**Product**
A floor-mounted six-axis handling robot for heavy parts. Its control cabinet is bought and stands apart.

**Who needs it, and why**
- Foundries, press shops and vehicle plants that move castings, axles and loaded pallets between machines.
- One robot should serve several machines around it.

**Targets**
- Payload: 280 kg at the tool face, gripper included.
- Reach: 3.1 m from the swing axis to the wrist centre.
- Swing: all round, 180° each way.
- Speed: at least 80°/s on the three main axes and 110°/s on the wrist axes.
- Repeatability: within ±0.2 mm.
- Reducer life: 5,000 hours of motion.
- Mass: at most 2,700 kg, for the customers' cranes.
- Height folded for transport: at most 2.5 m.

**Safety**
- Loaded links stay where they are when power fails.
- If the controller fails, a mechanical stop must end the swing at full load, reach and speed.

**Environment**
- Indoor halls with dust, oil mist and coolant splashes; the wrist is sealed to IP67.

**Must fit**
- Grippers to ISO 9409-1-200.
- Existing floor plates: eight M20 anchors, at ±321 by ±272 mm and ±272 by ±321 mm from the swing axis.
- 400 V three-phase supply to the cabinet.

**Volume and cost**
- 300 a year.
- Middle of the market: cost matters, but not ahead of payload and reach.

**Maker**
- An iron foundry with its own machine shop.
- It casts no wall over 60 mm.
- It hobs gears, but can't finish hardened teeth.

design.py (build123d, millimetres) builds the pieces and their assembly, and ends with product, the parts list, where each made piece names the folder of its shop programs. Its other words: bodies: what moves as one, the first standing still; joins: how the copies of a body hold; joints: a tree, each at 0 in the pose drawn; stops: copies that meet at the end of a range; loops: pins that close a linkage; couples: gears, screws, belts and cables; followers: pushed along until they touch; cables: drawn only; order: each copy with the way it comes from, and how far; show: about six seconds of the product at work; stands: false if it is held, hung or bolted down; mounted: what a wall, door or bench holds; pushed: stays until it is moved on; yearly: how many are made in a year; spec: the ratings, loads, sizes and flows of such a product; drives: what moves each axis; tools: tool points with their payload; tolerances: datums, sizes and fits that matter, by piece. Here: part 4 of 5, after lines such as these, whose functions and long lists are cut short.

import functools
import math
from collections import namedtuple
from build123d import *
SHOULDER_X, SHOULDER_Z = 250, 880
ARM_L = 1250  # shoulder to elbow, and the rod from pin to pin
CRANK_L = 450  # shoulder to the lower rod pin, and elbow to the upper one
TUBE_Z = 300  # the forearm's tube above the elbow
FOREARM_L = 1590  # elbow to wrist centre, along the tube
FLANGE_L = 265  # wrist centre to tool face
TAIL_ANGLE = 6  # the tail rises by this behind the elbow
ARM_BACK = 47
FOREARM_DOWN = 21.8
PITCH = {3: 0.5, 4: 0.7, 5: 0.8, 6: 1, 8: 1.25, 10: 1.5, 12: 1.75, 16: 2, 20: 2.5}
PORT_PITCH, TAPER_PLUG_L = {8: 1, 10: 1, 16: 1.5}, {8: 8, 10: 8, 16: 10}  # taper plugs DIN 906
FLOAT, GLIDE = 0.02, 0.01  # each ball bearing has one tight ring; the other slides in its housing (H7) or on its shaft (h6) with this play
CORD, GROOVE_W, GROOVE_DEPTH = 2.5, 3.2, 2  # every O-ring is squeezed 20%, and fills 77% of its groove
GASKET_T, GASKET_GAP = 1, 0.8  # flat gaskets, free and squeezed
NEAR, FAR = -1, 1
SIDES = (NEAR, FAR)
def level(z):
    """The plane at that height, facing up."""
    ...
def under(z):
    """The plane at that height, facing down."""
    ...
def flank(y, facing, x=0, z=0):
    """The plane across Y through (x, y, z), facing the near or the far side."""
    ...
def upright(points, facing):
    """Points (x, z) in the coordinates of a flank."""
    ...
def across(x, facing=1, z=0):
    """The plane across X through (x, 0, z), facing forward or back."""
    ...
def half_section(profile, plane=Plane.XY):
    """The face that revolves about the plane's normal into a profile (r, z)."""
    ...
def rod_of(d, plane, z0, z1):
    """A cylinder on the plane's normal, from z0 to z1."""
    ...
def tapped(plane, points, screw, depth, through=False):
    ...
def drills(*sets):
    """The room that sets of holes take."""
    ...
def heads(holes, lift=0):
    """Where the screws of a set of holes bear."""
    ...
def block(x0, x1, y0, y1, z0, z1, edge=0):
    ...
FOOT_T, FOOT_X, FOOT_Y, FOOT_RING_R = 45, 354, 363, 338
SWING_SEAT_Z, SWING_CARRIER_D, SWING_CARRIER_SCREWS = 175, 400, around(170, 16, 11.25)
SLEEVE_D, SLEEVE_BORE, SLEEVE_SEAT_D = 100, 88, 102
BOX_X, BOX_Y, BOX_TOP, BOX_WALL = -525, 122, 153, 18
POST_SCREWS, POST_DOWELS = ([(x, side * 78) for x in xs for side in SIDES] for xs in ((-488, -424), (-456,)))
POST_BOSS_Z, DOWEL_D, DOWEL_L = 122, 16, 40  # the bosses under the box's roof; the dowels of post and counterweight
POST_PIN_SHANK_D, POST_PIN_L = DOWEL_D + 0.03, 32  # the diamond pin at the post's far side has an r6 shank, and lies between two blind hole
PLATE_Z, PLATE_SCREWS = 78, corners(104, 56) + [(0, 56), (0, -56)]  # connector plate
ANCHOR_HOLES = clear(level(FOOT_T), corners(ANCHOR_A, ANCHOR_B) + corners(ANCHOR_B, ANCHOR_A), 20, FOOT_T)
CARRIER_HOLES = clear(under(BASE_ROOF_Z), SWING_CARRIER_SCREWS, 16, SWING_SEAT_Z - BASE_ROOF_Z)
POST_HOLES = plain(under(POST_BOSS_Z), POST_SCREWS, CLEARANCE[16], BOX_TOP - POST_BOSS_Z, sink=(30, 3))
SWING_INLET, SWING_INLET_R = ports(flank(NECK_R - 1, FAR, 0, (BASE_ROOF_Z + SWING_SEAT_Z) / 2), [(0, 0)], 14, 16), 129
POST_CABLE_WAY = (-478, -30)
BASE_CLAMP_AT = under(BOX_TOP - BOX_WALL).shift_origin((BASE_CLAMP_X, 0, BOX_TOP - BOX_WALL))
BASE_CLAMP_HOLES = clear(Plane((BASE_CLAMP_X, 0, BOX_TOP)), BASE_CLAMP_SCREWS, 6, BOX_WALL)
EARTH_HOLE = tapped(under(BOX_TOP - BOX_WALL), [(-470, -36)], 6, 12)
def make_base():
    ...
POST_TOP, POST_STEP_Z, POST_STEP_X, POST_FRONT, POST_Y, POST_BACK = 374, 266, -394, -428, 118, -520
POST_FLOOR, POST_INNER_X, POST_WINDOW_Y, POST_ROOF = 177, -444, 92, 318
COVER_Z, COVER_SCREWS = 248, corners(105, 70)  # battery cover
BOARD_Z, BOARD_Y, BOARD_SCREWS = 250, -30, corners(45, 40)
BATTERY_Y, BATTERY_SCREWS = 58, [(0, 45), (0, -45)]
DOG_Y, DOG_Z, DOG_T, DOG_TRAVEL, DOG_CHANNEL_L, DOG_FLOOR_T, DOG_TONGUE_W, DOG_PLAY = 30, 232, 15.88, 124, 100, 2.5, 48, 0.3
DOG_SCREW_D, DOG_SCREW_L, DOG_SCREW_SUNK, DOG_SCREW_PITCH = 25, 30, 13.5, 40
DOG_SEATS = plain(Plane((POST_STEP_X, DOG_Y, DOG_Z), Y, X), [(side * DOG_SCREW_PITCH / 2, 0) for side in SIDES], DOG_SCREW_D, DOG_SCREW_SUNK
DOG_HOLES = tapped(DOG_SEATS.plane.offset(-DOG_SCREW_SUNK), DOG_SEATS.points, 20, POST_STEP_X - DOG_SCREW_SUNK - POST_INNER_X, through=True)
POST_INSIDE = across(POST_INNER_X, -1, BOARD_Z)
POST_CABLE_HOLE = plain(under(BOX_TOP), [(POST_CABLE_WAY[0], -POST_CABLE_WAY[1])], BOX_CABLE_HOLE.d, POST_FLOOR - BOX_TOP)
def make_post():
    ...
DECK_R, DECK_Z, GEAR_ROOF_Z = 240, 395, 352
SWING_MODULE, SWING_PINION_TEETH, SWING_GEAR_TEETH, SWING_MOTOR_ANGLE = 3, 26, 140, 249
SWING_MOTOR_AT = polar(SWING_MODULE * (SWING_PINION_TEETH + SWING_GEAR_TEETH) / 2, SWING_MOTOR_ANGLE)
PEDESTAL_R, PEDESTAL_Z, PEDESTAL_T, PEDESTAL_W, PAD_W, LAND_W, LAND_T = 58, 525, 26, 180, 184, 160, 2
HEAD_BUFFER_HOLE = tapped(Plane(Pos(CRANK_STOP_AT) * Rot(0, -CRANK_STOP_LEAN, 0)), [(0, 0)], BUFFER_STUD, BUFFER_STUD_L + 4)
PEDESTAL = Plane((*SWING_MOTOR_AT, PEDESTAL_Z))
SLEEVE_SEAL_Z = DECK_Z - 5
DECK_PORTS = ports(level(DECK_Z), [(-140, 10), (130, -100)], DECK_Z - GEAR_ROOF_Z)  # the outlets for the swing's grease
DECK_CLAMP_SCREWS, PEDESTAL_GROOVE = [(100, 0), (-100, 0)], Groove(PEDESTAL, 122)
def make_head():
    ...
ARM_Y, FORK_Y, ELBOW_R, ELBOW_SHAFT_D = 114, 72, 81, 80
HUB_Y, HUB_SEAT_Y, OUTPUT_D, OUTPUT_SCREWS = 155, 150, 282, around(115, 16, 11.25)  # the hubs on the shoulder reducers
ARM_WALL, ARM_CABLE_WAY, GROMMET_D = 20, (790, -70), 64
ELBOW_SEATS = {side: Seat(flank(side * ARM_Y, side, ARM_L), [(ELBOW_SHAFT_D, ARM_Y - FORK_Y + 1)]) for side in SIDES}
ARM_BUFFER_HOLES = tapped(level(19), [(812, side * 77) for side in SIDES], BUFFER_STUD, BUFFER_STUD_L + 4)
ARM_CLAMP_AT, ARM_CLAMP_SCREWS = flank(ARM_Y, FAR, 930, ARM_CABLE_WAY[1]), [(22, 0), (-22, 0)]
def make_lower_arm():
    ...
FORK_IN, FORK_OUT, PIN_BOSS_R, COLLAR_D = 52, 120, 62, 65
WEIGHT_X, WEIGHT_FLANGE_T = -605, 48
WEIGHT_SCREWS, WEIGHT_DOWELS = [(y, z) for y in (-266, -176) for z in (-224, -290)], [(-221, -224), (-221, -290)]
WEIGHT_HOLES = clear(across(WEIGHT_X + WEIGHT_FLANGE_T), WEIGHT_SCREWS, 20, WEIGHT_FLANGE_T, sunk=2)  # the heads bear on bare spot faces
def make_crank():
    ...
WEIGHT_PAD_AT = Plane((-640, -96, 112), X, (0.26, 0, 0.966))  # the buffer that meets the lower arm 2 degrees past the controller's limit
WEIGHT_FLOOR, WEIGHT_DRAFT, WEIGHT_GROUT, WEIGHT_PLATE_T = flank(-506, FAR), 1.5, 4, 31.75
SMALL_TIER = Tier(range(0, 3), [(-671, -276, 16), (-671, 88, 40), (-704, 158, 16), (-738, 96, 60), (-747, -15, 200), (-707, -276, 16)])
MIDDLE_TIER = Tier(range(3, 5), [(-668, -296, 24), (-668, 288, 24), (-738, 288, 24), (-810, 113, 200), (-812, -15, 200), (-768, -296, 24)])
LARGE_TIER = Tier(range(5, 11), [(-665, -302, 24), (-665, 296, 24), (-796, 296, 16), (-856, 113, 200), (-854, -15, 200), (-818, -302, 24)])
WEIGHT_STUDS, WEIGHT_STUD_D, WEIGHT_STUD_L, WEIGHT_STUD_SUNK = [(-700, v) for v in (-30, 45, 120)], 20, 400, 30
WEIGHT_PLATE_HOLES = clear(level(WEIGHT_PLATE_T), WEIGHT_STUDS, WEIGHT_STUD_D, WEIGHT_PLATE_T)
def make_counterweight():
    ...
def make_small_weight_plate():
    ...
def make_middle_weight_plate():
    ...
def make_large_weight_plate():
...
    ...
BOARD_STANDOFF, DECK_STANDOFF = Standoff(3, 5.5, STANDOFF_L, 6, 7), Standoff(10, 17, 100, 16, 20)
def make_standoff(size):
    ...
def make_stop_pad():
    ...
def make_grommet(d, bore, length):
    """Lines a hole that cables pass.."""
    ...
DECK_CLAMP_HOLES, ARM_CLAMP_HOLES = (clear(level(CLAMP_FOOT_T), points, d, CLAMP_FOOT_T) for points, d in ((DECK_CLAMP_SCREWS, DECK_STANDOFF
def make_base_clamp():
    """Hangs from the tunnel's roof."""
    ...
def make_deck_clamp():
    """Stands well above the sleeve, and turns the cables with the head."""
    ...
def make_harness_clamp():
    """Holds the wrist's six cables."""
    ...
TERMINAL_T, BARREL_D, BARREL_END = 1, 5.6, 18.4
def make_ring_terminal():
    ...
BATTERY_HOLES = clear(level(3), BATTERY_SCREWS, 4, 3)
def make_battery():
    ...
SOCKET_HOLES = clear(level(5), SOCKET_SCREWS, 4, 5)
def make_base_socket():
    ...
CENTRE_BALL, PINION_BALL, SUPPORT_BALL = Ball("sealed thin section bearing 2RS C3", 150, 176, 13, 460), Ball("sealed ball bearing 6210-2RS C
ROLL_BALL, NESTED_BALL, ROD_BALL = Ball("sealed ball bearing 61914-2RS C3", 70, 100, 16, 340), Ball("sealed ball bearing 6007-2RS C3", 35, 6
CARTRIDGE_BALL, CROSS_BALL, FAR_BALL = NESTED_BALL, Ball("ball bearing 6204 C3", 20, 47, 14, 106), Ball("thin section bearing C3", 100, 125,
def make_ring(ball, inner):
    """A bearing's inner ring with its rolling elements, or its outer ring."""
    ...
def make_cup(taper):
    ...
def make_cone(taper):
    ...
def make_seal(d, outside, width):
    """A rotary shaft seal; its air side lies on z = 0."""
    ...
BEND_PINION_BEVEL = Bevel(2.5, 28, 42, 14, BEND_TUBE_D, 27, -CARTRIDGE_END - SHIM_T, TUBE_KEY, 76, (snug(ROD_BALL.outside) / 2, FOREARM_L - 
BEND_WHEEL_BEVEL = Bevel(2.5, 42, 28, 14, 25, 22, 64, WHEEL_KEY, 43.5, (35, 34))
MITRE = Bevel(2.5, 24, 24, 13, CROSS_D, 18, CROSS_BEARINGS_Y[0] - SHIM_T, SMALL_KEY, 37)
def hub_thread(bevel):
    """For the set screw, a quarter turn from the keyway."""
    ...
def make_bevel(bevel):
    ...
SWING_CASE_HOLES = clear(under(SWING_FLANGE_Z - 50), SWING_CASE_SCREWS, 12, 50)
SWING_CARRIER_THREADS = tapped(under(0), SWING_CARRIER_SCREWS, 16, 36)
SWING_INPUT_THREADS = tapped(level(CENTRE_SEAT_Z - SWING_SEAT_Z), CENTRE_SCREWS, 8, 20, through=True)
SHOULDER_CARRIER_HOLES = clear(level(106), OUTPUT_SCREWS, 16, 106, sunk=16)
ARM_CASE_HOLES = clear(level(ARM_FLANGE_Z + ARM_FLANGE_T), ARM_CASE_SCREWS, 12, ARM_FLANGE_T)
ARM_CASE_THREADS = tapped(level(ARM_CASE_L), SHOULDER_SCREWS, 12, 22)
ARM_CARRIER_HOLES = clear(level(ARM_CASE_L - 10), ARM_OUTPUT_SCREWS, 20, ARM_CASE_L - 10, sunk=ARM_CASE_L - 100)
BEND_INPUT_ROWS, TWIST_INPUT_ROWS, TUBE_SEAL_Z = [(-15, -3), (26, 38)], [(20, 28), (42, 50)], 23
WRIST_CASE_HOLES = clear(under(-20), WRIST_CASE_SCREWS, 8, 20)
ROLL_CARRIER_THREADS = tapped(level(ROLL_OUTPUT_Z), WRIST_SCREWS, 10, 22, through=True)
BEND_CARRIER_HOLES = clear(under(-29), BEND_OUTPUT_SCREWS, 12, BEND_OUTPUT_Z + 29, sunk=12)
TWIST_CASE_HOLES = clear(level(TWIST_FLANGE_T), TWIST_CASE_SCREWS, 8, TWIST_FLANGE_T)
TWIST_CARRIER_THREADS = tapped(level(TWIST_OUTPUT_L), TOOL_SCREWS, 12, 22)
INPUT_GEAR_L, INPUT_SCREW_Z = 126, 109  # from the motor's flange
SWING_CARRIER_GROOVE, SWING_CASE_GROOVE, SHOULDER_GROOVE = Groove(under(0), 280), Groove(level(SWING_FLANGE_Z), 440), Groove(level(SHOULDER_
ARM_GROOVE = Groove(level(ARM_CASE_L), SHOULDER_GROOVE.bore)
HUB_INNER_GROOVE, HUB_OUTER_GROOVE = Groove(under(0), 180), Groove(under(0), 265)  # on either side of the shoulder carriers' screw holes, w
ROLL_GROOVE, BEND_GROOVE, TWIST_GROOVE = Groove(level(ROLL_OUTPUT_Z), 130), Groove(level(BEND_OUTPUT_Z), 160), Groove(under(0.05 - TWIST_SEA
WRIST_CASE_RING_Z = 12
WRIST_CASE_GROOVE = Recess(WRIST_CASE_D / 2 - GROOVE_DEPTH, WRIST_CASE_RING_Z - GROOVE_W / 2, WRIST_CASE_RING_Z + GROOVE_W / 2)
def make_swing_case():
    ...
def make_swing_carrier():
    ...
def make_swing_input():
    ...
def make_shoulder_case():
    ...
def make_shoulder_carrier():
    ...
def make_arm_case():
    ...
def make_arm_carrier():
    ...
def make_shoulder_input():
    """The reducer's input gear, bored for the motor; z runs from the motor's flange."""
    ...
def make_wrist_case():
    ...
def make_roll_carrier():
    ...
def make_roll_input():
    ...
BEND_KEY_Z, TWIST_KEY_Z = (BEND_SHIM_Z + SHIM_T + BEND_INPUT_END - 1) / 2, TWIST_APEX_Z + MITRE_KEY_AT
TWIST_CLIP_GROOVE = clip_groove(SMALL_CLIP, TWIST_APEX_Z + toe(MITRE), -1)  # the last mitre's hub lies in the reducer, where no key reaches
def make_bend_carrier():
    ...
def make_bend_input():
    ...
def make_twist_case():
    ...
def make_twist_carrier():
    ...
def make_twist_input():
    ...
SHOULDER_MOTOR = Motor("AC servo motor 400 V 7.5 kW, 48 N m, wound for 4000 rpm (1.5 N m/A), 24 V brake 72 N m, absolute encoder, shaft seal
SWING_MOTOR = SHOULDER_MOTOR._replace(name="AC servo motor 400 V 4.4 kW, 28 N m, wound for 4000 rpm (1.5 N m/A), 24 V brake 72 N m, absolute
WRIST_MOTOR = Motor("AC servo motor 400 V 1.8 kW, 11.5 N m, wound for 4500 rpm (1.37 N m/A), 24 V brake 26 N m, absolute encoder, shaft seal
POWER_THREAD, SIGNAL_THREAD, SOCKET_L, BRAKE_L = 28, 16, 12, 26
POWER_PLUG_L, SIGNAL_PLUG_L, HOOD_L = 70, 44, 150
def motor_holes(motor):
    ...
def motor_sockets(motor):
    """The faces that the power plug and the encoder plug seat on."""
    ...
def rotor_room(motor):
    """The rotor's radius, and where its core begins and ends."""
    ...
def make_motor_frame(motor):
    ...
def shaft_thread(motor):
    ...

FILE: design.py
@functools.cache
def make_motor_rotor(motor):
    core_r, core_back, core_front = rotor_room(motor)
    r, proud = easy(motor.shaft_d), 3 if motor.key is MAIN_KEY else 2.5
    with BuildPart() as rotor:
        revolve(half_section([(0, -motor.body - 22), (10, -motor.body - 22), (10, core_back), (core_r, core_back), (core_r, core_front), (r, core_front), (r, motor.shaft_l - 1), (r - 1, motor.shaft_l), (0, motor.shaft_l)]), Axis.Z)
        add(key_solid(motor.key, motor.shaft_d, 11 + motor.key.length / 2, KEY_SUNK + proud))
        add(drills(shaft_thread(motor)), mode=Mode.SUBTRACT)
    return rotor.part


@functools.cache
def make_motor_brake(motor):
    z = 6 - motor.body
    return turned([(10.3, z), (0.34 * motor.flange, z), (0.34 * motor.flange, z + BRAKE_L), (10.3, z + BRAKE_L)])


@functools.cache
def make_motor_encoder(motor):
    z = -motor.body
    return turned([(0, z - 32), (0.2 * motor.flange, z - 32), (0.2 * motor.flange, z), (10.3, z), (10.3, z - 23), (0, z - 23)])


def make_round_plug(thread, length):
    """A keyed plug whose coupling nut screws onto the socket."""
    r = thread / 2
    return turned([(r, 0), (r + 4, 0), (r + 4, 0.3 * length), (r + 1.5, 0.3 * length), (r + 1.5, 0.72 * length), (0.7 * r, 0.8 * length), (0.7 * r, length), (0, length), (0, SOCKET_L + 1), (r, SOCKET_L + 1)])


def make_plug_hood():
    with BuildPart() as hood:
        add(block(-44, 44, -34, 34, 0, HOOD_L, 6))
        add(rod_of(POWER_THREAD, Plane.XY, 0, SOCKET_L + 1), mode=Mode.SUBTRACT)
    return hood.part


# ---------------------------------------------------------------- where the links stand
SHOULDER = Pos(SHOULDER_X, 0, SHOULDER_Z)
ARM = SHOULDER * Rot(0, -90 - ARM_BACK, 0)
CRANK = SHOULDER * Rot(0, FOREARM_DOWN + TAIL_ANGLE, 0)
FOREARM = Pos((ARM * Pos(ARM_L, 0, 0)).position) * Rot(0, FOREARM_DOWN, 0)
ROD = Pos((CRANK * Pos(-CRANK_L, 0, 0)).position) * Rot(0, -90 - ARM_BACK, 0)
ALONG = FOREARM * TUBE.location
WRIST = FOREARM * Pos(FOREARM_L, 0, TUBE_Z)
HAND = Pos(WRIST.position)
FLIP = Rot(180, 0, 0)


def rise(z):
    return Pos(0, 0, z)


def spin(angle):
    return Rot(0, 0, angle)


def beside(y, facing, x=0, z=0):
    return flank(y, facing, x, z).location


def on(frames, places):
    """Each place in each frame."""
    return [frame * place for frame in frames for place in places]


def spots(plane, points):
    return [plane.location * Pos(*point) for point in points]


# base and swing
CONNECTOR_PLATE, BATTERY_COVER = across(BOX_X, -1, PLATE_Z).location, across(POST_BACK, -1, COVER_Z).location
BASE_SOCKETS = [CONNECTOR_PLATE * Pos(*at, PLATE_T) for at in SOCKETS_AT]
BOARD, BATTERY = POST_INSIDE.location * Pos(-BOARD_Y, 0, STANDOFF_L), POST_INSIDE.location * Pos(-BATTERY_Y, 0, 0)
SWING_REDUCER, SWING_MOTOR_FRAME = rise(SWING_SEAT_Z), PEDESTAL.location * FLIP
SWING_PINION_FRAME = Pos(*SWING_MOTOR_AT) * spin(mesh_angle(SWING_MOTOR_ANGLE, SWING_GEAR_TEETH, SWING_PINION_TEETH))
WASHER_T, EARTH_WASHER_T = 3, 0.7
EARTH, DECK_CLAMP = heads(EARTH_HOLE)[0], rise(DECK_Z + DECK_STANDOFF.length)
DOG = DOG_SEATS.plane.location * Pos(DOG_TRAVEL / 2, 0, (DOG_SCREW_L - DOG_SCREW_SUNK - DOG_T) / 2)

# shoulder, elbow and rod: near side first
SHOULDER_CASES = [SHOULDER * beside(side * HUB_SEAT_Y, side) for side in SIDES]
SHOULDER_CARRIERS = [link * beside(side * HUB_SEAT_Y, side) for link, side in zip((CRANK, ARM), SIDES)]
ADAPTERS = [SHOULDER * beside(side * ADAPTER_Y[side], side) * spin(angle) for side, angle in zip(SIDES, (0, 180))]
SHOULDER_MOTORS = [adapter * rise(ADAPTER_L) * spin(angle) * FLIP for adapter, angle in zip(ADAPTERS, (-90, 0))]
SUPPORT = CRANK * beside(-HUB_SEAT_Y, FAR)
ELBOW_ENDS = [ARM * beside(0, side, ARM_L) for side in SIDES]
ELBOW_BEARINGS = on(ELBOW_ENDS, [rise(ELBOW_CUP_Y)])
ELBOW_CAPS = [ARM * ELBOW_SEATS[side].plane.location for side in SIDES]
PIVOTS = [CRANK * Pos(-CRANK_L, 0, 0), FOREARM * Pos(TAIL_PIN[0], 0, TAIL_PIN[1])]
PIVOT_BEARINGS = on(PIVOTS, [beside(side * SPACER_Y, side) for side in SIDES])
COLLARS = on(PIVOTS, [beside(0, NEAR)])
PIVOT_SCREWS = [frame * rise(pivot_end(pivot) - PIVOT_SUNK) for frame, pivot in zip([*COLLARS, ELBOW_ENDS[0]], (ROD_PIVOT, ROD_PIVOT, ELBOW_PIVOT))]
PIN_CAPS = on(PIVOTS, [beside(side * FORK_OUT, side) for side in SIDES])
HARNESS_CLAMPS = [ARM * ARM_CLAMP_AT.location, ALONG * PLATE_CLAMP_AT.location]
SPACER_SET_L, STEADY_SET_L, HUB_SET_L, GUARD_SET_L, TAIL_DOWEL_L = 16, 5, 8, 16, TAIL_DOWEL_SUNK + TAIL_PLATE_T
SPACER_SCREWS = [ROD * heads(holes, SPACER_GROOVE.r + SPACER_SET_L - EYE_R)[0] for holes in SPACER_SCREW_HOLES]
WEIGHT_LAYERS = [CRANK * WEIGHT_FLOOR.offset(k * WEIGHT_PLATE_T).location for k in range(LARGE_TIER.layers.stop)]
PULL_THREAD = tapped(level(TAIL_DOWEL_L), [(0, 0)], 10, 18)  # by which a tail dowel is drawn

# wrist drives: roll, bend, twist
WRIST_AXES = ("roll", "bend", "twist")

WRIST_MOTORS = [ALONG * Pos(*WRIST_MOTORS_AT[axis], WRIST_MOTOR_X) for axis in WRIST_AXES]
WRIST_PINIONS = [ALONG * Pos(*WRIST_MOTORS_AT[axis]) * spin(mesh_angle(WRIST_MOTOR_ANGLES[axis], WRIST_GEAR_TEETH, WRIST_PINION_TEETH)) for axis in WRIST_AXES]
ROLL_REDUCER, TUBE_APEX = ALONG * rise(ROLL_SEAT_X), ALONG * rise(FOREARM_L) * FLIP
BEND_CASE, BEND_CARRIER = (link * beside(-BEND_SEAT_Y, FAR) for link in (HAND, WRIST))
CARRIER_DOWELS = [WRIST * heads(ROLL_DOWEL_SEAT, -CARRIER_DOWEL_SUNK)[0] * spin(90), WRIST * heads(BEND_DOWEL_SEAT, -CARRIER_DOWEL_SUNK)[0]]
BEND_WHEEL = WRIST * beside(0, NEAR) * spin(180 / BEND_WHEEL_BEVEL.teeth)
MITRE_HALF = 180 / MITRE.teeth
UPPER_TURN = FOREARM_DOWN + MITRE_HALF
LOWER_TURN = (UPPER_TURN + mesh_angle(90 - UPPER_TURN, UPPER_TEETH, LOWER_TEETH)) % (360 / LOWER_TEETH)  # its set screw faces the twist reducer's seat
CROSS_SHAFTS = [HAND * beside(0, FAR) * spin(UPPER_TURN), HAND * beside(0, FAR, 0, LOWER_Z) * spin(LOWER_TURN)]
TWIST_APEX = HAND * under(LOWER_Z).location * spin(MITRE_HALF - LOWER_TURN)
TWIST_REDUCER, TOOL = HAND * TWIST_SEAT.plane.location, HAND * rise(-FLANGE_L)
WRIST_LID, GEAR_LID, FAR_FRAME = HAND * BEND_RING_SEAT.plane.location, HAND * beside(CASE_OUT_Y, FAR), WRIST * beside(0, FAR)
MITRES = [TUBE_APEX, *CROSS_SHAFTS, TWIST_APEX]
BEND_INPUT, TWIST_INPUT = BEND_WHEEL * rise(BEND_SEAT_Y) * FLIP, TWIST_APEX * rise(LOWER_Z - TWIST_SEAT_Z)
BEVELS = [(BEND_PINION_BEVEL, TUBE_APEX), (BEND_WHEEL_BEVEL, BEND_WHEEL), *((MITRE, frame) for frame in MITRES[:3])]
HUB_SCREWS = [frame * heads(hub_thread(bevel), HUB_SET_L - hub_thread(bevel).depth)[0] for bevel, frame in BEVELS]
GUARD_SCREWS = [TWIST_REDUCER * heads(holes, TWIST_CASE_D / 2 + GUARD_SET_L - TWIST_FLANGE_R)[0] for holes in GUARD_HOLES]
ON_GASKET, SQUEEZED = rise(GASKET_GAP), rise((GASKET_GAP - GASKET_T) / 2)
CARTRIDGE_BEARINGS = [WRIST * across(x).location for x in (WRIST_SEAT_X, CARTRIDGE_END - CARTRIDGE_BALL.width)]
ROD_PLUGS, ELBOW_PLUGS, WEB_PLUGS, GEAR_ROOM_PLUGS, ROLL_PLUGS = ([frame * place for holes in sets for place in heads(holes)] for frame, sets in (
    (ROD, ROD_PORTS), (FOREARM, ELBOW_PORTS), (FOREARM, FOREARM_TOOLING_Y), (FOREARM, GEAR_ROOM_PORTS), (ALONG, ROLL_PORTS)))
WRIST_PLUGS = [frame * heads(holes)[0] for frame, holes in ((WRIST_LID * ON_GASKET, WRIST_COVER_PORT), (WRIST, NECK_PORT), (HAND, TWIST_PORT))]

MOTORS = [(SWING_MOTOR, SWING_MOTOR_FRAME), *((SHOULDER_MOTOR, frame) for frame in SHOULDER_MOTORS), *((WRIST_MOTOR, frame) for frame in WRIST_MOTORS)]
POWER_PLUGS, SIGNAL_PLUGS = ([frame * motor_sockets(motor)[k].location for motor, frame in MOTORS] for k in (0, 1))


def key_at(d, z):
    return Pos(d / 2 - KEY_SUNK, 0, z)


def keys_of(axis):
    return [ALONG * key_at(SHAFTS[axis].d, z) for z in SHAFTS[axis].keys_at]


def placed(places, piece):
    return [place * piece for place in places]


def o_rings(*seated_in):
    """Like O-rings, each in the groove of a frame."""
    return [frame * groove.plane.location * rise(-GROOVE_DEPTH / 2) * make_o_ring(groove.bore) for frame, groove in seated_in]


if __name__ == "__main__":
    screw = make_cap_screw
    assembly = Compound(children=[
        Location() * make_base(),  # Base-1
        heads(SWING_INLET)[0] * make_taper_plug(SWING_INLET.d),  # Base plug-1
        *placed(heads(ANCHOR_HOLES), make_washer(21, 37, WASHER_T)),  # Anchor washer
        *placed(heads(ANCHOR_HOLES, WASHER_T), screw(20, FOOT_T + WASHER_T)),  # Anchor bolt
        Location() * make_post(),  # Post-1
        *placed(heads(POST_HOLES), screw(16, 50)),  # Post screw
        Pos(*POST_DOWELS[0], BOX_TOP - DOWEL_L / 2) * make_dowel(DOWEL_D, DOWEL_L),  # Post dowel-1
        Pos(*POST_DOWELS[1], BOX_TOP - DOWEL_L / 2) * spin(90) * make_diamond_pin(DOWEL_D, POST_PIN_L, POST_PIN_SHANK_D, DOWEL_L / 2),  # Post diamond pin-1
        CONNECTOR_PLATE * make_connector_plate(),  # Connector plate-1
        *placed(on([CONNECTOR_PLATE], heads(CONNECTOR_HOLES)), screw(6, 16)),  # Connector plate screw
        *placed(BASE_SOCKETS, make_base_socket()),  # Base socket
        *placed(on(BASE_SOCKETS, heads(SOCKET_HOLES)), screw(4, 10)),  # Socket screw
        *placed([BOARD * Pos(*at, -STANDOFF_L) for at in BOARD_SCREWS], make_standoff(BOARD_STANDOFF)),  # Standoff
        BOARD * make_encoder_board(),  # Encoder board-1
        *placed([BOARD * Pos(*at, BOARD_T) for at in BOARD_SCREWS], screw(3, 6)),  # Board screw
        BATTERY * make_battery(),  # Battery-1
        *placed(on([BATTERY], heads(BATTERY_HOLES)), screw(4, 10)),  # Battery screw
        BATTERY_COVER * make_battery_cover(),  # Battery cover-1
        *placed(on([BATTERY_COVER], heads(LID_HOLES)), screw(5, 10)),  # Battery cover screw
        rise(POST_TOP) * make_index_plate(),  # Index plate-1
        *placed(on([rise(POST_TOP)], heads(INDEX_HOLES)), screw(10, 20)),  # Index screw
        DOG * make_stop_dog(),  # Stop dog-1
        *placed(heads(DOG_HOLES), make_dog_screw()),  # Dog screw
        Location() * make_cable_sleeve(),  # Cable sleeve-1
        Pos(*POST_CABLE_WAY, POST_FLOOR) * make_grommet(POST_CABLE_HOLE.d, 45, POST_FLOOR - BOX_TOP),  # Post grommet-1
        EARTH * make_washer(6.4, 11, EARTH_WASHER_T),  # Earth washer-1
        EARTH * rise(EARTH_WASHER_T) * make_ring_terminal(),  # Earth terminal-1
        EARTH * rise(EARTH_WASHER_T + TERMINAL_T) * screw(6, 10),  # Earth screw-1
        BASE_CLAMP_AT.location * make_base_clamp(),  # Base clamp-1
        *placed(heads(BASE_CLAMP_HOLES), screw(6, 30)),  # Base clamp screw
        *placed(spots(level(DECK_Z), DECK_CLAMP_SCREWS), make_standoff(DECK_STANDOFF)),  # Deck standoff
        DECK_CLAMP * make_deck_clamp(),  # Deck clamp-1
        *placed(on([DECK_CLAMP], heads(DECK_CLAMP_HOLES)), screw(10, 20)),  # Deck clamp screw
        *placed(HARNESS_CLAMPS, make_harness_clamp()),  # Harness clamp
        *placed(on(HARNESS_CLAMPS, heads(ARM_CLAMP_HOLES)), screw(6, 14)),  # Clamp screw

        SWING_REDUCER * make_swing_carrier(),  # Swing reducer carrier-1
        SWING_REDUCER * make_swing_case(),  # Swing reducer case-1
        SWING_REDUCER * make_swing_input(),  # Swing reducer input-1
        *o_rings((SWING_REDUCER, SWING_CARRIER_GROOVE)),  # Swing carrier O-ring
        *o_rings((SWING_REDUCER, SWING_CASE_GROOVE)),  # Swing case O-ring
        *placed(heads(CARRIER_HOLES), screw(16, 65)),  # Swing carrier screw
        *placed(on([SWING_REDUCER], heads(SWING_CASE_HOLES)), screw(12, 75)),  # Swing case screw
        Location() * make_centre_gear(),  # Centre gear-1
        *placed(heads(CENTRE_HOLES), screw(8, 50)),  # Centre gear screw
        rise(CENTRE_BEARING_Z) * make_ring(CENTRE_BALL, True),  # Centre bearing inner ring-1
        rise(CENTRE_BEARING_Z) * make_ring(CENTRE_BALL, False),  # Centre bearing outer ring-1
        rise(SLEEVE_SEAL_Z) * FLIP * make_seal(SLEEVE_D, 120, 12),  # Sleeve seal-1
        Location() * make_head(),  # Head-1
        *placed(heads(DECK_PORTS), make_taper_plug(DECK_PORTS.d)),  # Deck plug
        *o_rings((Location(), PEDESTAL_GROOVE)),  # Swing motor O-ring
        SWING_MOTOR_FRAME * make_motor_frame(SWING_MOTOR),  # Swing motor stator-1
        SWING_PINION_FRAME * rise(PEDESTAL_Z) * FLIP * make_motor_rotor(SWING_MOTOR),  # Swing motor rotor-1
        SWING_MOTOR_FRAME * make_motor_brake(SWING_MOTOR),  # Swing motor brake-1
        SWING_MOTOR_FRAME * make_motor_encoder(SWING_MOTOR),  # Swing motor encoder-1
        *placed(on([SWING_MOTOR_FRAME, *SHOULDER_MOTORS], heads(motor_holes(SWING_MOTOR))), screw(12, 40)),  # Main motor screw
        SWING_PINION_FRAME * make_swing_pinion(),  # Swing pinion-1
        SWING_PINION_FRAME * rise(PINION_SCREW_Z) * FLIP * screw(10, 35),  # Swing pinion screw-1
        SWING_PINION_FRAME * rise(PINION_BEARING_Z) * make_ring(PINION_BALL, True),  # Pinion bearing inner ring-1
        SWING_PINION_FRAME * rise(PINION_BEARING_Z) * make_ring(PINION_BALL, False),  # Pinion bearing outer ring-1
        SWING_PINION_FRAME * rise(PINION_CLIP_GROOVE.z0) * make_circlip(PINION_CLIP),  # Pinion circlip-1

        SHOULDER_CASES[0] * make_shoulder_case(),  # Shoulder reducer case-1
        SHOULDER_CARRIERS[0] * make_shoulder_carrier(),  # Shoulder reducer carrier-1
        SHOULDER_MOTORS[0] * make_shoulder_input(),  # Shoulder reducer input-1
        SHOULDER_CASES[1] * make_arm_case(),  # Arm reducer case-1
        SHOULDER_CARRIERS[1] * make_arm_carrier(),  # Arm reducer carrier-1
        SHOULDER_MOTORS[1] * make_shoulder_input(),  # Arm reducer input-1
        *placed(on(SHOULDER_CASES[1:], heads(ARM_CASE_HOLES)), screw(12, 50)),  # Arm case screw
        *placed(on(SHOULDER_CARRIERS[:1], heads(SHOULDER_CARRIER_HOLES)), screw(16, 120)),  # Shoulder carrier screw
        *placed(on(SHOULDER_CARRIERS[1:], heads(ARM_CARRIER_HOLES)), screw(20, 130)),  # Arm carrier screw
        *o_rings(*zip(SHOULDER_CASES, (SHOULDER_GROOVE, ARM_GROOVE))),  # Shoulder O-ring
        *o_rings(*((carrier, HUB_INNER_GROOVE) for carrier in SHOULDER_CARRIERS)),  # Inner hub O-ring
        *o_rings(*((carrier, HUB_OUTER_GROOVE) for carrier in SHOULDER_CARRIERS)),  # Outer hub O-ring
        *placed(ADAPTERS, make_motor_adapter()),  # Motor adapter
        *placed(on(ADAPTERS[:1], heads(ADAPTER_HOLES)), screw(12, 70)),  # Adapter screw
        *placed(on(ADAPTERS[1:], heads(ADAPTER_HOLES)), screw(12, 40)),  # Arm adapter screw
        *placed(on(ADAPTERS, heads(ADAPTER_PORTS)), make_taper_plug(ADAPTER_PORTS.d)),  # Adapter plug
        *placed(on(ADAPTERS, [rise(INPUT_SEAL_Z) * FLIP]), make_seal(60, 80, 8)),  # Input seal
        *placed(SHOULDER_MOTORS, make_motor_frame(SHOULDER_MOTOR)),  # Shoulder motor stator
        *placed(SHOULDER_MOTORS, make_motor_rotor(SHOULDER_MOTOR)),  # Shoulder motor rotor
        *placed(SHOULDER_MOTORS, make_motor_brake(SHOULDER_MOTOR)),  # Shoulder motor brake
        *placed(SHOULDER_MOTORS, make_motor_encoder(SHOULDER_MOTOR)),  # Shoulder motor encoder
        *placed(on(SHOULDER_MOTORS, [rise(INPUT_SCREW_Z)]), screw(10, 45)),  # Input screw

        ARM * make_lower_arm(),  # Lower arm-1
        CRANK * make_crank(),  # Crank-1
        SUPPORT * make_support_shaft(),  # Support shaft-1
        *placed(on([SUPPORT], heads(SUPPORT_HOLES)), screw(10, 30)),  # Support screw
        SUPPORT * rise(SUPPORT_BEARING_Z) * make_ring(SUPPORT_BALL, True),  # Support bearing inner ring-1
        SUPPORT * rise(SUPPORT_BEARING_Z) * make_ring(SUPPORT_BALL, False),  # Support bearing outer ring-1
        SUPPORT * rise(SUPPORT_CLIP_GROOVE.z0) * make_circlip(SUPPORT_CLIP),  # Support circlip-1
        CRANK * make_counterweight(),  # Counterweight-1
        *placed([WEIGHT_LAYERS[k] for k in SMALL_TIER.layers], make_small_weight_plate()),  # Small weight plate
        *placed([WEIGHT_LAYERS[k] for k in MIDDLE_TIER.layers], make_middle_weight_plate()),  # Middle weight plate
        *placed([WEIGHT_LAYERS[k] for k in LARGE_TIER.layers], make_large_weight_plate()),  # Large weight plate
        *placed(on([CRANK], spots(WEIGHT_FLOOR.offset(-WEIGHT_STUD_SUNK), WEIGHT_STUDS)), make_weight_stud()),  # Weight stud
        *placed(on(WEIGHT_LAYERS[-1:], heads(WEIGHT_PLATE_HOLES)), make_weight_nut()),  # Weight nut
        *placed(on([CRANK], heads(WEIGHT_HOLES)), screw(20, 80)),  # Counterweight screw
        *placed(on([CRANK], spots(across(WEIGHT_X - DOWEL_L / 2), WEIGHT_DOWELS)), make_dowel(DOWEL_D, DOWEL_L)),  # Counterweight dowel
        *placed([CRANK * WEIGHT_PAD_AT.location, *on([ARM], heads(ARM_BUFFER_HOLES)), *heads(HEAD_BUFFER_HOLE)], make_stop_pad()),  # Stop pad
        ARM * beside(ARM_Y, FAR, *ARM_CABLE_WAY) * make_grommet(GROMMET_D, 56, ARM_WALL),  # Arm grommet-1

        FOREARM * make_forearm(),  # Forearm-1
        ELBOW_ENDS[1] * make_elbow_shaft(),  # Elbow shaft-1
        ELBOW_ENDS[0] * make_elbow_collar(),  # Elbow collar-1
        ELBOW_ENDS[1] * make_elbow_spacer(),  # Elbow spacer-1
        *placed(ELBOW_PLUGS, make_taper_plug(ELBOW_PORTS[0].d)),  # Elbow plug
        *placed(WEB_PLUGS, make_taper_plug(FOREARM_TOOLING_Y[0].d)),  # Web plug
        *placed(GEAR_ROOM_PLUGS, make_taper_plug(GEAR_ROOM_PORTS[0].d)),  # Gear room plug
        *placed(on(ELBOW_ENDS, [rise(BOSS_Y - 1) * FLIP]), make_seal(ELBOW_SHAFT_D, ELBOW_TAPER.outside, 10)),  # Elbow seal
        *placed(ELBOW_BEARINGS, make_cone(ELBOW_TAPER)),  # Elbow bearing inner ring
        *placed(ELBOW_BEARINGS, make_cup(ELBOW_TAPER)),  # Elbow bearing outer ring
        *placed(ELBOW_CAPS, make_elbow_cap()),  # Elbow cap
        *placed(on(ELBOW_CAPS, heads(ELBOW_CAP_HOLES)), screw(6, 20)),  # Elbow cap screw
        *placed([FOREARM * Pos(0, side * TAIL_PLATE_Y, 0) for side in SIDES], make_tail_plate()),  # Tail plate
        *placed([FOREARM * place for side in SIDES for place in spots(flank(side * (TAIL_PAD_Y + TAIL_PLATE_T), side), upright(TAIL_SCREWS, side))], screw(20, 60)),  # Tail screw
        *placed([FOREARM * place for side in SIDES for place in spots(flank(side * (TAIL_PAD_Y - TAIL_DOWEL_SUNK), side), upright(TAIL_DOWELS, side))], make_dowel(2 * seated(TAIL_DOWEL_D), TAIL_DOWEL_L, PULL_THREAD)),  # Tail dowel

        ROD * make_rod(),  # Rod-1

        *placed(on(PIVOTS, [beside(0, FAR)]), make_spacer()),  # Spacer
        *placed(SPACER_SCREWS, make_set_screw(6, SPACER_SET_L)),  # Spacer screw
        *placed(PIVOT_BEARINGS, make_cup(ROD_TAPER)),  # Rod bearing outer ring
        *placed(PIVOT_BEARINGS, make_cone(ROD_TAPER)),  # Rod bearing inner ring
        *placed(on(PIVOTS, [beside(side * (EYE_Y - 1), -side) for side in SIDES]), make_seal(COLLAR_D, EYE_BORE, 8)),  # Rod seal
        *placed(COLLARS, make_collar()),  # Collar
        *placed(on(PIVOTS, [beside(0, FAR)]), make_rod_pin()),  # Rod pin
        *placed(COLLARS, make_cone_spacer()),  # Cone spacer
        *placed(PIVOT_SCREWS, screw(PIVOT_SCREW, 40)),  # Pivot screw
        *placed(ROD_PLUGS, make_taper_plug(ROD_PORTS[0].d)),  # Rod plug
        *placed(PIN_CAPS, make_pin_cap()),  # Pin cap
        *placed(on(PIN_CAPS, heads(PIN_CAP_HOLES)), screw(6, 16)),  # Pin cap screw

        ALONG * make_gear_plate(),  # Gear plate-1
        *placed(on([ALONG], heads(PLATE_HOLES)), screw(8, 40)),  # Gear plate screw
        *placed(on([ALONG], spots(level(REAR_X - 10), PLATE_DOWELS)), make_dowel(8, 20)),  # Gear plate dowel
        *placed(on([ALONG], heads(GREASE_PORTS)), make_taper_plug(GREASE_PORTS.d)),  # Gear plate plug
        *placed(on([FOREARM], heads(FOREARM_TOOLING_X)), make_taper_plug(FOREARM_TOOLING_X.d)),  # Bulkhead plug
        *o_rings(*((ALONG, groove) for groove in PILOT_GROOVES)),  # Wrist motor O-ring
        *placed(WRIST_MOTORS, make_motor_frame(WRIST_MOTOR)),  # Wrist motor stator
        *placed(on(WRIST_PINIONS, [rise(WRIST_MOTOR_X)]), make_motor_rotor(WRIST_MOTOR)),  # Wrist motor rotor
        *placed(WRIST_MOTORS, make_motor_brake(WRIST_MOTOR)),  # Wrist motor brake
        *placed(WRIST_MOTORS, make_motor_encoder(WRIST_MOTOR)),  # Wrist motor encoder
        *placed(on(WRIST_MOTORS, heads(motor_holes(WRIST_MOTOR))), screw(8, 25)),  # Wrist motor screw
        WRIST_PINIONS[0] * make_roll_pinion(),  # Roll pinion-1
        WRIST_PINIONS[1] * make_bend_pinion(),  # Bend pinion-1
        WRIST_PINIONS[2] * make_twist_pinion(),  # Twist pinion-1
        *placed(on(WRIST_PINIONS, [rise(PINION_SEAT_Z)]), screw(6, 45)),  # Wrist pinion screw
        ALONG * make_roll_gear(),  # Roll gear-1
        ALONG * make_bend_gear(),  # Bend gear-1
        ALONG * make_twist_gear(),  # Twist gear-1
        ALONG * make_roll_tube(),  # Roll tube-1
        ALONG * make_bend_tube(),  # Bend tube-1
        ALONG * make_seal_sleeve(),  # Seal sleeve-1
        ALONG * make_twist_rod(),  # Twist rod-1
        ALONG * rise(STEADY_Z) * make_steady_bush(),  # Steady bush-1
        ALONG * heads(STEADY_HOLE, STEADY_GROOVE.r + STEADY_SET_L - BEND_TUBE_D / 2)[0] * make_set_screw(STEADY_HOLE.d, STEADY_SET_L),  # Steady screw-1
        *placed(keys_of("roll"), make_key(LONG_KEY)),  # Roll key
        *placed(keys_of("bend"), make_key(TUBE_KEY)),  # Bend key
        *placed(keys_of("twist") + on(CROSS_SHAFTS, [key_at(CROSS_D, z) for z in CROSS_KEYS_AT]) + [TWIST_INPUT * key_at(MITRE.bore, TWIST_KEY_Z)], make_key(SMALL_KEY)),  # Twist key
        ALONG * rise(ROLL_BEARING_Z) * make_ring(ROLL_BALL, True),  # Roll gear bearing inner ring-1
        ALONG * rise(ROLL_BEARING_Z) * make_ring(ROLL_BALL, False),  # Roll gear bearing outer ring-1
        ALONG * rise(NESTED_Z) * make_ring(NESTED_BALL, True),  # Bend tube bearing inner ring-1
        ALONG * rise(NESTED_Z) * make_ring(NESTED_BALL, False),  # Bend tube bearing outer ring-1
        *placed([ALONG * rise(z) for z in (SHAFTS["twist"].z0, ROD_NOSE_Z)], make_ring(ROD_BALL, True)),  # Twist rod bearing inner ring
        *placed([ALONG * rise(z) for z in (SHAFTS["twist"].z0, ROD_NOSE_Z)], make_ring(ROD_BALL, False)),  # Twist rod bearing outer ring
        ALONG * rise(CARTRIDGE_Z) * FLIP * make_circlip(TUBE_CLIP),  # Tube circlip-1

        ALONG * make_roll_housing(),  # Roll housing-1
        *placed(on([ALONG], heads(ROLL_HOLES)), screw(10, 70)),  # Roll housing screw
        *placed(ROLL_PLUGS, make_taper_plug(ROLL_PORTS[0].d)),  # Roll plug
        ALONG * make_seal_plate(),  # Seal plate-1
        ALONG * rise(SEAL_PLATE_GROOVE.z0 + GROOVE_W / 2) * make_o_ring(2 * SEAL_PLATE_GROOVE.r),  # Seal plate O-ring-1
        ALONG * rise(ROLL_SEAL_X) * make_seal(ROLL_INPUT_D, 90, 10),  # Roll seal-1
        ROLL_REDUCER * rise(TUBE_SEAL_Z) * make_seal(SEAL_SLEEVE_D, TUBE_SEAL_D, 7),  # Tube seal-1
        ROLL_REDUCER * make_wrist_case(),  # Roll reducer case-1
        ROLL_REDUCER * make_roll_carrier(),  # Roll reducer carrier-1
        ROLL_REDUCER * make_roll_input(),  # Roll reducer input-1
        *placed(on([ROLL_REDUCER, BEND_CASE], heads(WRIST_CASE_HOLES)), screw(8, 35)),  # Wrist case screw
        *placed(on([ROLL_REDUCER, BEND_CASE], [rise(WRIST_CASE_RING_Z)]), make_o_ring(2 * WRIST_CASE_GROOVE.r)),  # Wrist case O-ring
        *o_rings((ROLL_REDUCER, ROLL_GROOVE)),  # Roll carrier O-ring
        WRIST * make_wrist_body(),  # Wrist body-1
        *placed(on([WRIST], heads(WRIST_HOLES)), screw(10, 60)),  # Wrist body screw
        *placed(CARRIER_DOWELS, make_diamond_pin(CARRIER_DOWEL_D, CARRIER_DOWEL_L, 2 * seated(CARRIER_DOWEL_D), CARRIER_DOWEL_SUNK)),  # Carrier dowel
        WRIST * across(0).location * make_bevel_cartridge(),  # Bevel cartridge-1
        *placed(CARTRIDGE_BEARINGS, make_ring(CARTRIDGE_BALL, True)),  # Cartridge bearing inner ring
        *placed(CARTRIDGE_BEARINGS, make_ring(CARTRIDGE_BALL, False)),  # Cartridge bearing outer ring
        TUBE_APEX * make_bevel(BEND_PINION_BEVEL),  # Bevel pinion-1
        BEND_WHEEL * make_bevel(BEND_WHEEL_BEVEL),  # Bevel wheel-1
        *placed(MITRES, make_bevel(MITRE)),  # Mitre gear
        TUBE_APEX * rise(BEND_PINION_BEVEL.back) * make_washer(BEND_TUBE_D, 45, SHIM_T),  # Pinion shim-1
        BEND_WHEEL * rise(BEND_WHEEL_BEVEL.back) * make_washer(BEND_WHEEL_BEVEL.bore, 35, SHIM_T),  # Wheel shim-1
        *placed(on(MITRES, [rise(MITRE.back)]), make_washer(MITRE.bore, 28, SHIM_T)),  # Mitre shim
        *placed(HUB_SCREWS, make_set_screw(5, HUB_SET_L)),  # Hub screw

        HAND * make_bend_housing(),  # Bend housing-1
        BEND_CASE * make_wrist_case(),  # Bend reducer case-1
        BEND_CARRIER * make_bend_carrier(),  # Bend reducer carrier-1
        BEND_INPUT * make_bend_input(),  # Bend reducer input-1
        BEND_INPUT * key_at(BEND_WHEEL_BEVEL.bore, BEND_KEY_Z) * make_key(WHEEL_KEY),  # Wheel key-1
        *placed(on([BEND_CARRIER], heads(BEND_CARRIER_HOLES)), screw(12, 100)),  # Bend carrier screw
        *o_rings((BEND_CARRIER, BEND_GROOVE)),  # Bend carrier O-ring
        WRIST_LID * SQUEEZED * make_wrist_gasket(),  # Wrist gasket-1
        WRIST_LID * ON_GASKET * make_wrist_cover(),  # Wrist cover-1
        *placed(on([WRIST_LID * ON_GASKET], heads(WRIST_COVER_HOLES)) + on([GEAR_LID * ON_GASKET], heads(GEAR_COVER_HOLES)), screw(6, 16)),  # Cover screw
        *placed(WRIST_PLUGS, make_taper_plug(WRIST_COVER_PORT.d)),  # Wrist plug
        *o_rings((WRIST, FAR_GROOVE)),  # Far O-ring
        FAR_FRAME * rise(FAR_SEAL_Y) * make_seal(FAR_BALL.bore, 120, 10),  # Far seal-1
        FAR_FRAME * make_far_cartridge(),  # Far cartridge-1
        *placed(on([FAR_FRAME], heads(FAR_HOLES)), screw(6, 45)),  # Far cartridge screw
        FAR_FRAME * rise(FAR_BEARING_Y) * make_ring(FAR_BALL, True),  # Far bearing inner ring-1
        FAR_FRAME * rise(FAR_BEARING_Y) * make_ring(FAR_BALL, False),  # Far bearing outer ring-1
        *placed(CROSS_SHAFTS, make_cross_shaft()),  # Cross shaft
        *placed(on(CROSS_SHAFTS, [rise(y) for y in CROSS_BEARINGS_Y]), make_ring(CROSS_BALL, True)),  # Cross bearing inner ring
        *placed(on(CROSS_SHAFTS, [rise(y) for y in CROSS_BEARINGS_Y]), make_ring(CROSS_BALL, False)),  # Cross bearing outer ring
        CROSS_SHAFTS[0] * make_upper_gear(),  # Upper gear-1
        CROSS_SHAFTS[1] * make_lower_gear(),  # Lower gear-1
        *placed([*on(CROSS_SHAFTS, [rise(CIRCLIP_GROOVE.z0)]), ALONG * rise(ROD_NOSE_Z) * FLIP, TWIST_INPUT * rise(TWIST_CLIP_GROOVE.z1) * FLIP], make_circlip(SMALL_CLIP)),  # Circlip
        *placed(on([HAND], heads(KEEPER_HOLES)), make_washer(5.3, 15, 1)),  # Keeper washer
        *placed(on([HAND], heads(KEEPER_HOLES, 1)), make_button_screw()),  # Keeper screw
        GEAR_LID * SQUEEZED * make_gear_gasket(),  # Gear gasket-1
        GEAR_LID * ON_GASKET * make_gear_cover(),  # Gear cover-1
        GEAR_LID * ON_GASKET * heads(GEAR_COVER_PORT)[0] * make_taper_plug(GEAR_COVER_PORT.d),  # Gear cover plug-1
        *o_rings((TWIST_REDUCER, TWIST_GROOVE)),  # Twist O-ring
        TWIST_REDUCER * make_twist_case(),  # Twist reducer case-1
        TWIST_REDUCER * make_twist_carrier(),  # Twist reducer carrier-1
        TWIST_INPUT * make_twist_input(),  # Twist reducer input-1
        *placed(on([TWIST_REDUCER], heads(TWIST_CASE_HOLES)), screw(8, 30)),  # Twist case screw
        TWIST_REDUCER * make_guard_ring(),  # Guard ring-1
        *placed(GUARD_SCREWS, make_set_screw(6, GUARD_SET_L)),  # Guard screw
        TOOL * make_tool_flange(),  # Tool flange-1
        TOOL * heads(TOOL_DOWEL_HOLE, -TOOL_DOWEL_HOLE.depth)[0] * make_diamond_pin(TOOL_DOWEL_HOLE.d, 20, TOOL_PIN_SHANK_D, TOOL_DOWEL_HOLE.depth, GLIDE),  # Tool flange dowel-1
        *placed(on([TOOL], heads(TOOL_HOLES)), screw(12, 30)),  # Tool flange screw

        *placed([POWER_PLUGS[0], *POWER_PLUGS[3:]], make_round_plug(POWER_THREAD, POWER_PLUG_L)),  # Power plug
        *placed(POWER_PLUGS[1:3], make_plug_hood()),  # Hooded power plug
        *placed(SIGNAL_PLUGS, make_round_plug(SIGNAL_THREAD, SIGNAL_PLUG_L)),  # Encoder plug
    ])


# ---------------------------------------------------------------- the product
BLUE, BLACK, STEEL, ZINC = "#24479a paint", "black paint", "ground steel", "zinc steel"
IRON, DUCTILE, ALUMINIUM, GEAR_STEEL, SHAFT_STEEL, C45 = "cast iron", "ductile iron", "aluminium A356", "case-hardening steel 16MnCr5", "alloy steel 42CrMo4", "steel C45"
SWING_RATIO, SHOULDER_RATIO, ROLL_RATIO, BEND_RATIO, TWIST_RATIO = 31, 257, 91, 61, 81  # of the reducers
REAR_RATIO, BEVEL_RATIO, SIDE_RATIO = WRIST_GEAR_TEETH / WRIST_PINION_TEETH, BEND_WHEEL_BEVEL.teeth / BEND_PINION_BEVEL.teeth, LOWER_TEETH / UPPER_TEETH
EFFICIENCY = 0.85
# N m of each reducer: the mean torque that it bears for 6000 h at 15 rpm, and the tilting moment of its main bearing. It starts and holds 2.5 times that torque, and takes 5 times in an emergency stop.
REDUCER_RATINGS = {"Swing": (4900, 34300), "Arm": (9000, 12700), "Shoulder": (4900, 11000), "Roll": (1470, 3900), "Bend": (1560, 3900), "Twist": (600, 2000)}
STARTING = 2.5


def xyz(vector):
    return [round(v, 4) for v in vector]


def at(frame, x=0, y=0, z=0):
    return xyz((frame * Pos(x, y, z)).position)


def way(frame, x=0, y=0, z=0):
    return xyz(((frame * Pos(x, y, z)).position - frame.position).normalized())


def nth(k, *names):
    return [f"{name}-{k}" for name in names]


def one(*names):
    return nth(1, *names)


def run(name, last, first=1):
    return [f"{name}-{k}" for k in range(first, last + 1)]


def rings(name, k=1):
    return nth(k, f"{name} bearing inner ring", f"{name} bearing outer ring")


def inner(name, *ks):
    return [rings(name, k)[0] for k in ks or [1]]


def outer(name, *ks):
    return [rings(name, k)[1] for k in ks or [1]]


def reducer(name, k=1):
    return nth(k, *(f"{name} reducer {part}" for part in ("case", "carrier", "input")))


def motor_of(name, k=1):
    """Stator, brake, encoder and rotor."""
    return nth(k, *(f"{name} motor {part}" for part in ("stator", "brake", "encoder", "rotor")))


def thread(plane, d, pitch, depth, male=False):
    return {"male": male, "d": d, "pitch": pitch, "from": xyz(plane.origin), "to": xyz(plane.origin - plane.z_dir * depth)}


def threads(holes):
    return [thread(Plane(place), holes.d, PITCH[holes.d], holes.depth) for place in heads(holes)]


def made(material, finish, *names):
    return {name: {"folder": name.lower().replace(" ", "_"), "material": material, "finish": finish} for name in names}


def bought(name, grams, finish=STEEL, material="steel", **more):
    return {"bought": name, "material": material, "finish": finish, "grams": round(grams, 2), **more}


def screws(finish, sizes, grade="8.8"):
    return {f"{name} screw": {"bought": f"ISO4762 M{size} {grade}", "finish": finish} for name, size in sizes.items()}


def bearing(name, text, grams):
    return {f"{name} bearing {ring} ring": bought(text, share * grams, material="bearing steel 100Cr6") for ring, share in (("inner", 0.6), ("outer", 0.4))}


def ball_bearing(name, ball):
    return bearing(name, f"{ball.name}, {ball.bore} x {ball.outside} x {ball.width}", ball.grams)


def reducer_unit(name, text, kg, case_finish="blackened steel", **tapped_in):
    mean, tilting = REDUCER_RATINGS[name]
    text += f", {mean} N m at 15 rpm, {STARTING * mean:g} starting, with seal and main bearing for {tilting} N m"
    return {f"{name} reducer {part}": bought(text, 1000 * mass, case_finish if part == "case" else "blackened steel", threads=threads(tapped_in[part]) if part in tapped_in else [])
            for part, mass in zip(("case", "carrier", "input"), kg)}


def motor_unit(name, motor):
    sockets = [thread(plane.offset(SOCKET_L), d, 1, SOCKET_L, True) for plane, d in zip(motor_sockets(motor), (POWER_THREAD, SIGNAL_THREAD))]
    parts = {"stator": (0.72, BLACK, sockets), "rotor": (0.18, STEEL, threads(shaft_thread(motor))), "brake": (0.09, STEEL, []), "encoder": (0.01, "black plastic", [])}
    return {f"{name} motor {part}": bought(motor.name, 1000 * share * motor.kg, finish, threads=cut) for part, (share, finish, cut) in parts.items()}


def plug(text, grams, d):
    return bought(text, grams, BLACK, "aluminium A380", threads=[thread(under(0), d, 1, SOCKET_L)])


def seal(d, outside, width, grams, rubber="NBR"):
    return bought(f"rotary shaft seal {d} x {outside} x {width}, type A, {rubber.lower()}", grams, "black rubber", f"rubber {rubber}")


def shim(d, outside):
    return bought(f"shim ring {d} x {outside} x {SHIM_T}, steel, DIN 988", (outside ** 2 - d ** 2) * SHIM_T / 162)


def circlip(clip, grams):
    return bought(f"shaft circlip DIN 471 {clip.shaft} x {clip.thickness}, groove {clip.groove} x {clip.width}", grams, "blackened steel", "spring steel", flexible=True)


def standoff(size, grams, finish, material):
    cuts = [thread(Plane.XY, size.d, PITCH[size.d], size.stud, True), thread(level(size.length), size.d, PITCH[size.d], size.depth)]
    return bought(f"hexagon standoff M{size.d} x {size.length}, male and female", grams, finish, material, threads=cuts)


def o_ring(bore):
    return {"bought": f"ORING {bore:g}x{CORD}", "material": "rubber NBR", "finish": "black rubber"}


def taper_plug(holes, finish):
    cut = thread(Plane.XY, holes.d, PORT_PITCH[holes.d], TAPER_PLUG_L[holes.d], True) | {"taper": "1:16"}
    return bought(f"taper screw plug DIN906 M{holes.d}x{PORT_PITCH[holes.d]}, steel, hexagon socket {holes.d // 2}", holes.d ** 2 * TAPER_PLUG_L[holes.d] / 205, finish, "mild steel S235", threads=[cut])


def cable_clamp(cables, grams, **more):
    return bought(f"split clamp block with elastomer inserts for {cables} cables", grams, "black plastic", "PA6-GF30", **more)


def key_of(key):
    return bought(f"{'low parallel key DIN6885-3' if key.height < key.width else 'parallel key DIN6885'} A {key.width} x {key.height} x {key.length}", key.width * key.height * key.length / 135, material=C45)


def bevel_of(bevel, grams):
    return bought(f"straight bevel gear, module {bevel.module}, {bevel.teeth} teeth, hardened, bore {bevel.bore} with keyway and tapped hole", grams, threads=threads(hub_thread(bevel)))


def hinge(name, on_body, moves, frame, axis, **more):
    return {"name": name, "type": "hinge", "on": on_body, "moves": moves, "at": at(frame), "axis": axis, **more}


def idler(name, on_body, frame, axis):
    """A shaft that turns all round, named as its body."""
    return hinge(name, on_body, name, frame, axis)


def couple(follows, drive, ratio, between, **more):
    return {"follows": follows, "drive": drive, "ratio": ratio, "between": between, **more}


def drive(joint, name, k, motor, ratio, unit, standing, speed, **more):
    """Torques are the motor's through the gearing, up to the moment that the axis may stand under and to the reducer's starting torque."""
    rated, peak = (min(round(EFFICIENCY * ratio * torque, -1), limit) for torque, limit in ((motor.newton_metres, standing), (motor.peak, STARTING * REDUCER_RATINGS[unit][0])))
    return {"joint": joint, "by": nth(k, f"{name} motor stator", f"{name} motor rotor"), "rated": rated, "peak": peak, "speed": speed, "brake": True, **more}


def put(names, direction=None, travel=0):
    return {"put": names, "from": direction, "travel": travel} if direction else {"put": names}


def group(name, *steps):
    return {"group": name, "steps": list(steps)}


def pressed(*pairs):
    return [[a, b, "press"] for pieces, holders in pairs for a, b in zip(pieces, holders * len(pieces) if len(holders) == 1 else holders)]


ABOVE, BELOW, BEHIND = [0, 0, 1], [0, 0, -1], [-1, 0, 0]
OUTWARD = {NEAR: [0, -1, 0], FAR: [0, 1, 0]}
FRONT, REAR = way(ALONG, z=1), way(ALONG, z=-1)
PAIR = list(zip((1, 2), SIDES))  # copy and side

PIECES = {
    **made(IRON, BLUE, "Base", "Counterweight", "Motor adapter", "Roll housing"),
    **made(DUCTILE, BLUE, "Post", "Head", "Lower arm", "Crank", "Rod", "Forearm", "Tail plate", "Wrist body", "Bend housing"),
    **made(ALUMINIUM, BLUE, "Gear plate", "Wrist cover"),
    **made(GEAR_STEEL, STEEL, "Swing pinion", "Roll pinion", "Bend pinion", "Twist pinion", "Roll gear", "Bend gear", "Twist gear", "Upper gear", "Lower gear"),
    **made("bearing steel 100Cr6", STEEL, "Seal sleeve"),
    **made(SHAFT_STEEL, STEEL, "Centre gear", "Support shaft", "Elbow shaft", "Elbow collar", "Rod pin", "Collar", "Cross shaft", "Roll tube", "Bend tube"),
    **made(C45, STEEL, "Twist rod", "Cable sleeve", "Spacer", "Cone spacer", "Elbow spacer", "Bevel cartridge", "Far cartridge"),
    **made(C45, BLUE, "Elbow cap", "Pin cap", "Guard ring"),
    **made(C45, "nickel", "Tool flange"),
    **made("phosphor bronze", "phosphor bronze", "Steady bush"),
    **made("rubber NBR", "black rubber", "Wrist gasket", "Gear gasket"),
    **made("steel DC01", BLUE, "Battery cover"),
    **made("mild steel S235", BLUE, "Connector plate"),
    **made("mild steel S235", ZINC, "Index plate"),
    **made("aluminium 5052-H32", BLUE, "Gear cover"),
    **made("aluminium 6061-T6", "aluminium", "Seal plate"),
    **made("structural steel S355", "blackened steel", "Stop dog"),
    **made("FR4", "green", "Encoder board"),
    **made("mild steel S235", BLUE, "Small weight plate", "Middle weight plate", "Large weight plate"),
    **motor_unit("Swing", SWING_MOTOR), **motor_unit("Shoulder", SHOULDER_MOTOR), **motor_unit("Wrist", WRIST_MOTOR),
    **reducer_unit("Swing", f"hollow cycloidal reducer {SWING_RATIO}:1", (28, 94, 4), carrier=SWING_CARRIER_THREADS, input=SWING_INPUT_THREADS),
    **reducer_unit("Shoulder", f"cycloidal reducer {SHOULDER_RATIO}:1", (18.5, 41, 1.8)),
    **reducer_unit("Arm", f"cycloidal reducer {SHOULDER_RATIO}:1", (49, 93, 1.8), case=ARM_CASE_THREADS),
    **reducer_unit("Roll", f"hollow cycloidal reducer {ROLL_RATIO}:1", (5.8, 12.7, 1.7), carrier=ROLL_CARRIER_THREADS),
    **reducer_unit("Bend", f"cycloidal reducer {BEND_RATIO}:1", (5.8, 14, 0.6)),
    **reducer_unit("Twist", f"cycloidal reducer {TWIST_RATIO}:1", (2.7, 4.4, 0.25), BLUE, carrier=TWIST_CARRIER_THREADS),

    **ball_bearing("Centre", CENTRE_BALL), **ball_bearing("Pinion", PINION_BALL), **ball_bearing("Support", SUPPORT_BALL), **ball_bearing("Roll gear", ROLL_BALL), **ball_bearing("Bend tube", NESTED_BALL),
    **ball_bearing("Twist rod", ROD_BALL), **ball_bearing("Cartridge", CARTRIDGE_BALL), **ball_bearing("Cross", CROSS_BALL), **ball_bearing("Far", FAR_BALL),
    **bearing("Elbow", "taper roller bearing 33212, 60 x 110 x 38", 1550), **bearing("Rod", "taper roller bearing 33210, 50 x 90 x 32", 860),
    "Sleeve seal": seal(SLEEVE_D, 120, 12, 55), "Elbow seal": seal(ELBOW_SHAFT_D, ELBOW_TAPER.outside, 10, 60), "Rod seal": seal(COLLAR_D, EYE_BORE, 8, 36), "Far seal": seal(FAR_BALL.bore, 120, 10, 48),
    "Input seal": seal(60, 80, 8, 32, "FKM"), "Roll seal": seal(ROLL_INPUT_D, 90, 10, 44, "FKM"), "Tube seal": seal(SEAL_SLEEVE_D, TUBE_SEAL_D, 7, 17, "FKM"),
    **{f"{name} O-ring": o_ring(groove.bore) for name, groove in (
        ("Swing carrier", SWING_CARRIER_GROOVE), ("Swing case", SWING_CASE_GROOVE), ("Swing motor", PEDESTAL_GROOVE), ("Shoulder", SHOULDER_GROOVE), ("Inner hub", HUB_INNER_GROOVE), ("Outer hub", HUB_OUTER_GROOVE),
        ("Wrist motor", PILOT_GROOVES[0]), ("Roll carrier", ROLL_GROOVE), ("Bend carrier", BEND_GROOVE), ("Far", FAR_GROOVE), ("Twist", TWIST_GROOVE))},
    "Wrist case O-ring": o_ring(2 * WRIST_CASE_GROOVE.r), "Seal plate O-ring": o_ring(2 * SEAL_PLATE_GROOVE.r),
    "Pinion shim": shim(BEND_TUBE_D, 45), "Wheel shim": shim(BEND_WHEEL_BEVEL.bore, 35), "Mitre shim": shim(MITRE.bore, 28),
    "Circlip": circlip(SMALL_CLIP, 1.3), "Tube circlip": circlip(TUBE_CLIP, 4), "Pinion circlip": circlip(PINION_CLIP, 10), "Support circlip": circlip(SUPPORT_CLIP, 22),
    "Dog screw": bought(f"shoulder screw ISO7379 {DOG_SCREW_D} x {DOG_SCREW_L}, M{DOG_HOLES.d}, 12.9", 300, "blackened steel", threads=[thread(Plane.XY, DOG_HOLES.d, PITCH[DOG_HOLES.d], DOG_THREAD_L, True)]),
    "Keeper washer": bought("large washer ISO7093 M5, 15 x 1", 1.2, ZINC), "Keeper screw": {"bought": "ISO7380 M5x10", "finish": "blackened steel"},
    "Bevel pinion": bevel_of(BEND_PINION_BEVEL, 510), "Bevel wheel": bevel_of(BEND_WHEEL_BEVEL, 590), "Mitre gear": bevel_of(MITRE, 230),
    "Roll key": key_of(LONG_KEY), "Bend key": key_of(TUBE_KEY), "Twist key": key_of(SMALL_KEY), "Wheel key": key_of(WHEEL_KEY),
    **screws(BLUE, {"Adapter": "12x70", "Counterweight": "20x80", "Tail": "20x60", "Roll housing": "10x70", "Wrist body": "10x60", "Twist case": "8x30", "Swing case": "12x75", "Arm case": "12x50"}, "12.9"),
    **screws(BLUE, {"Elbow cap": "6x20", "Pin cap": "6x16", "Cover": "6x16", "Arm adapter": "12x40"}),
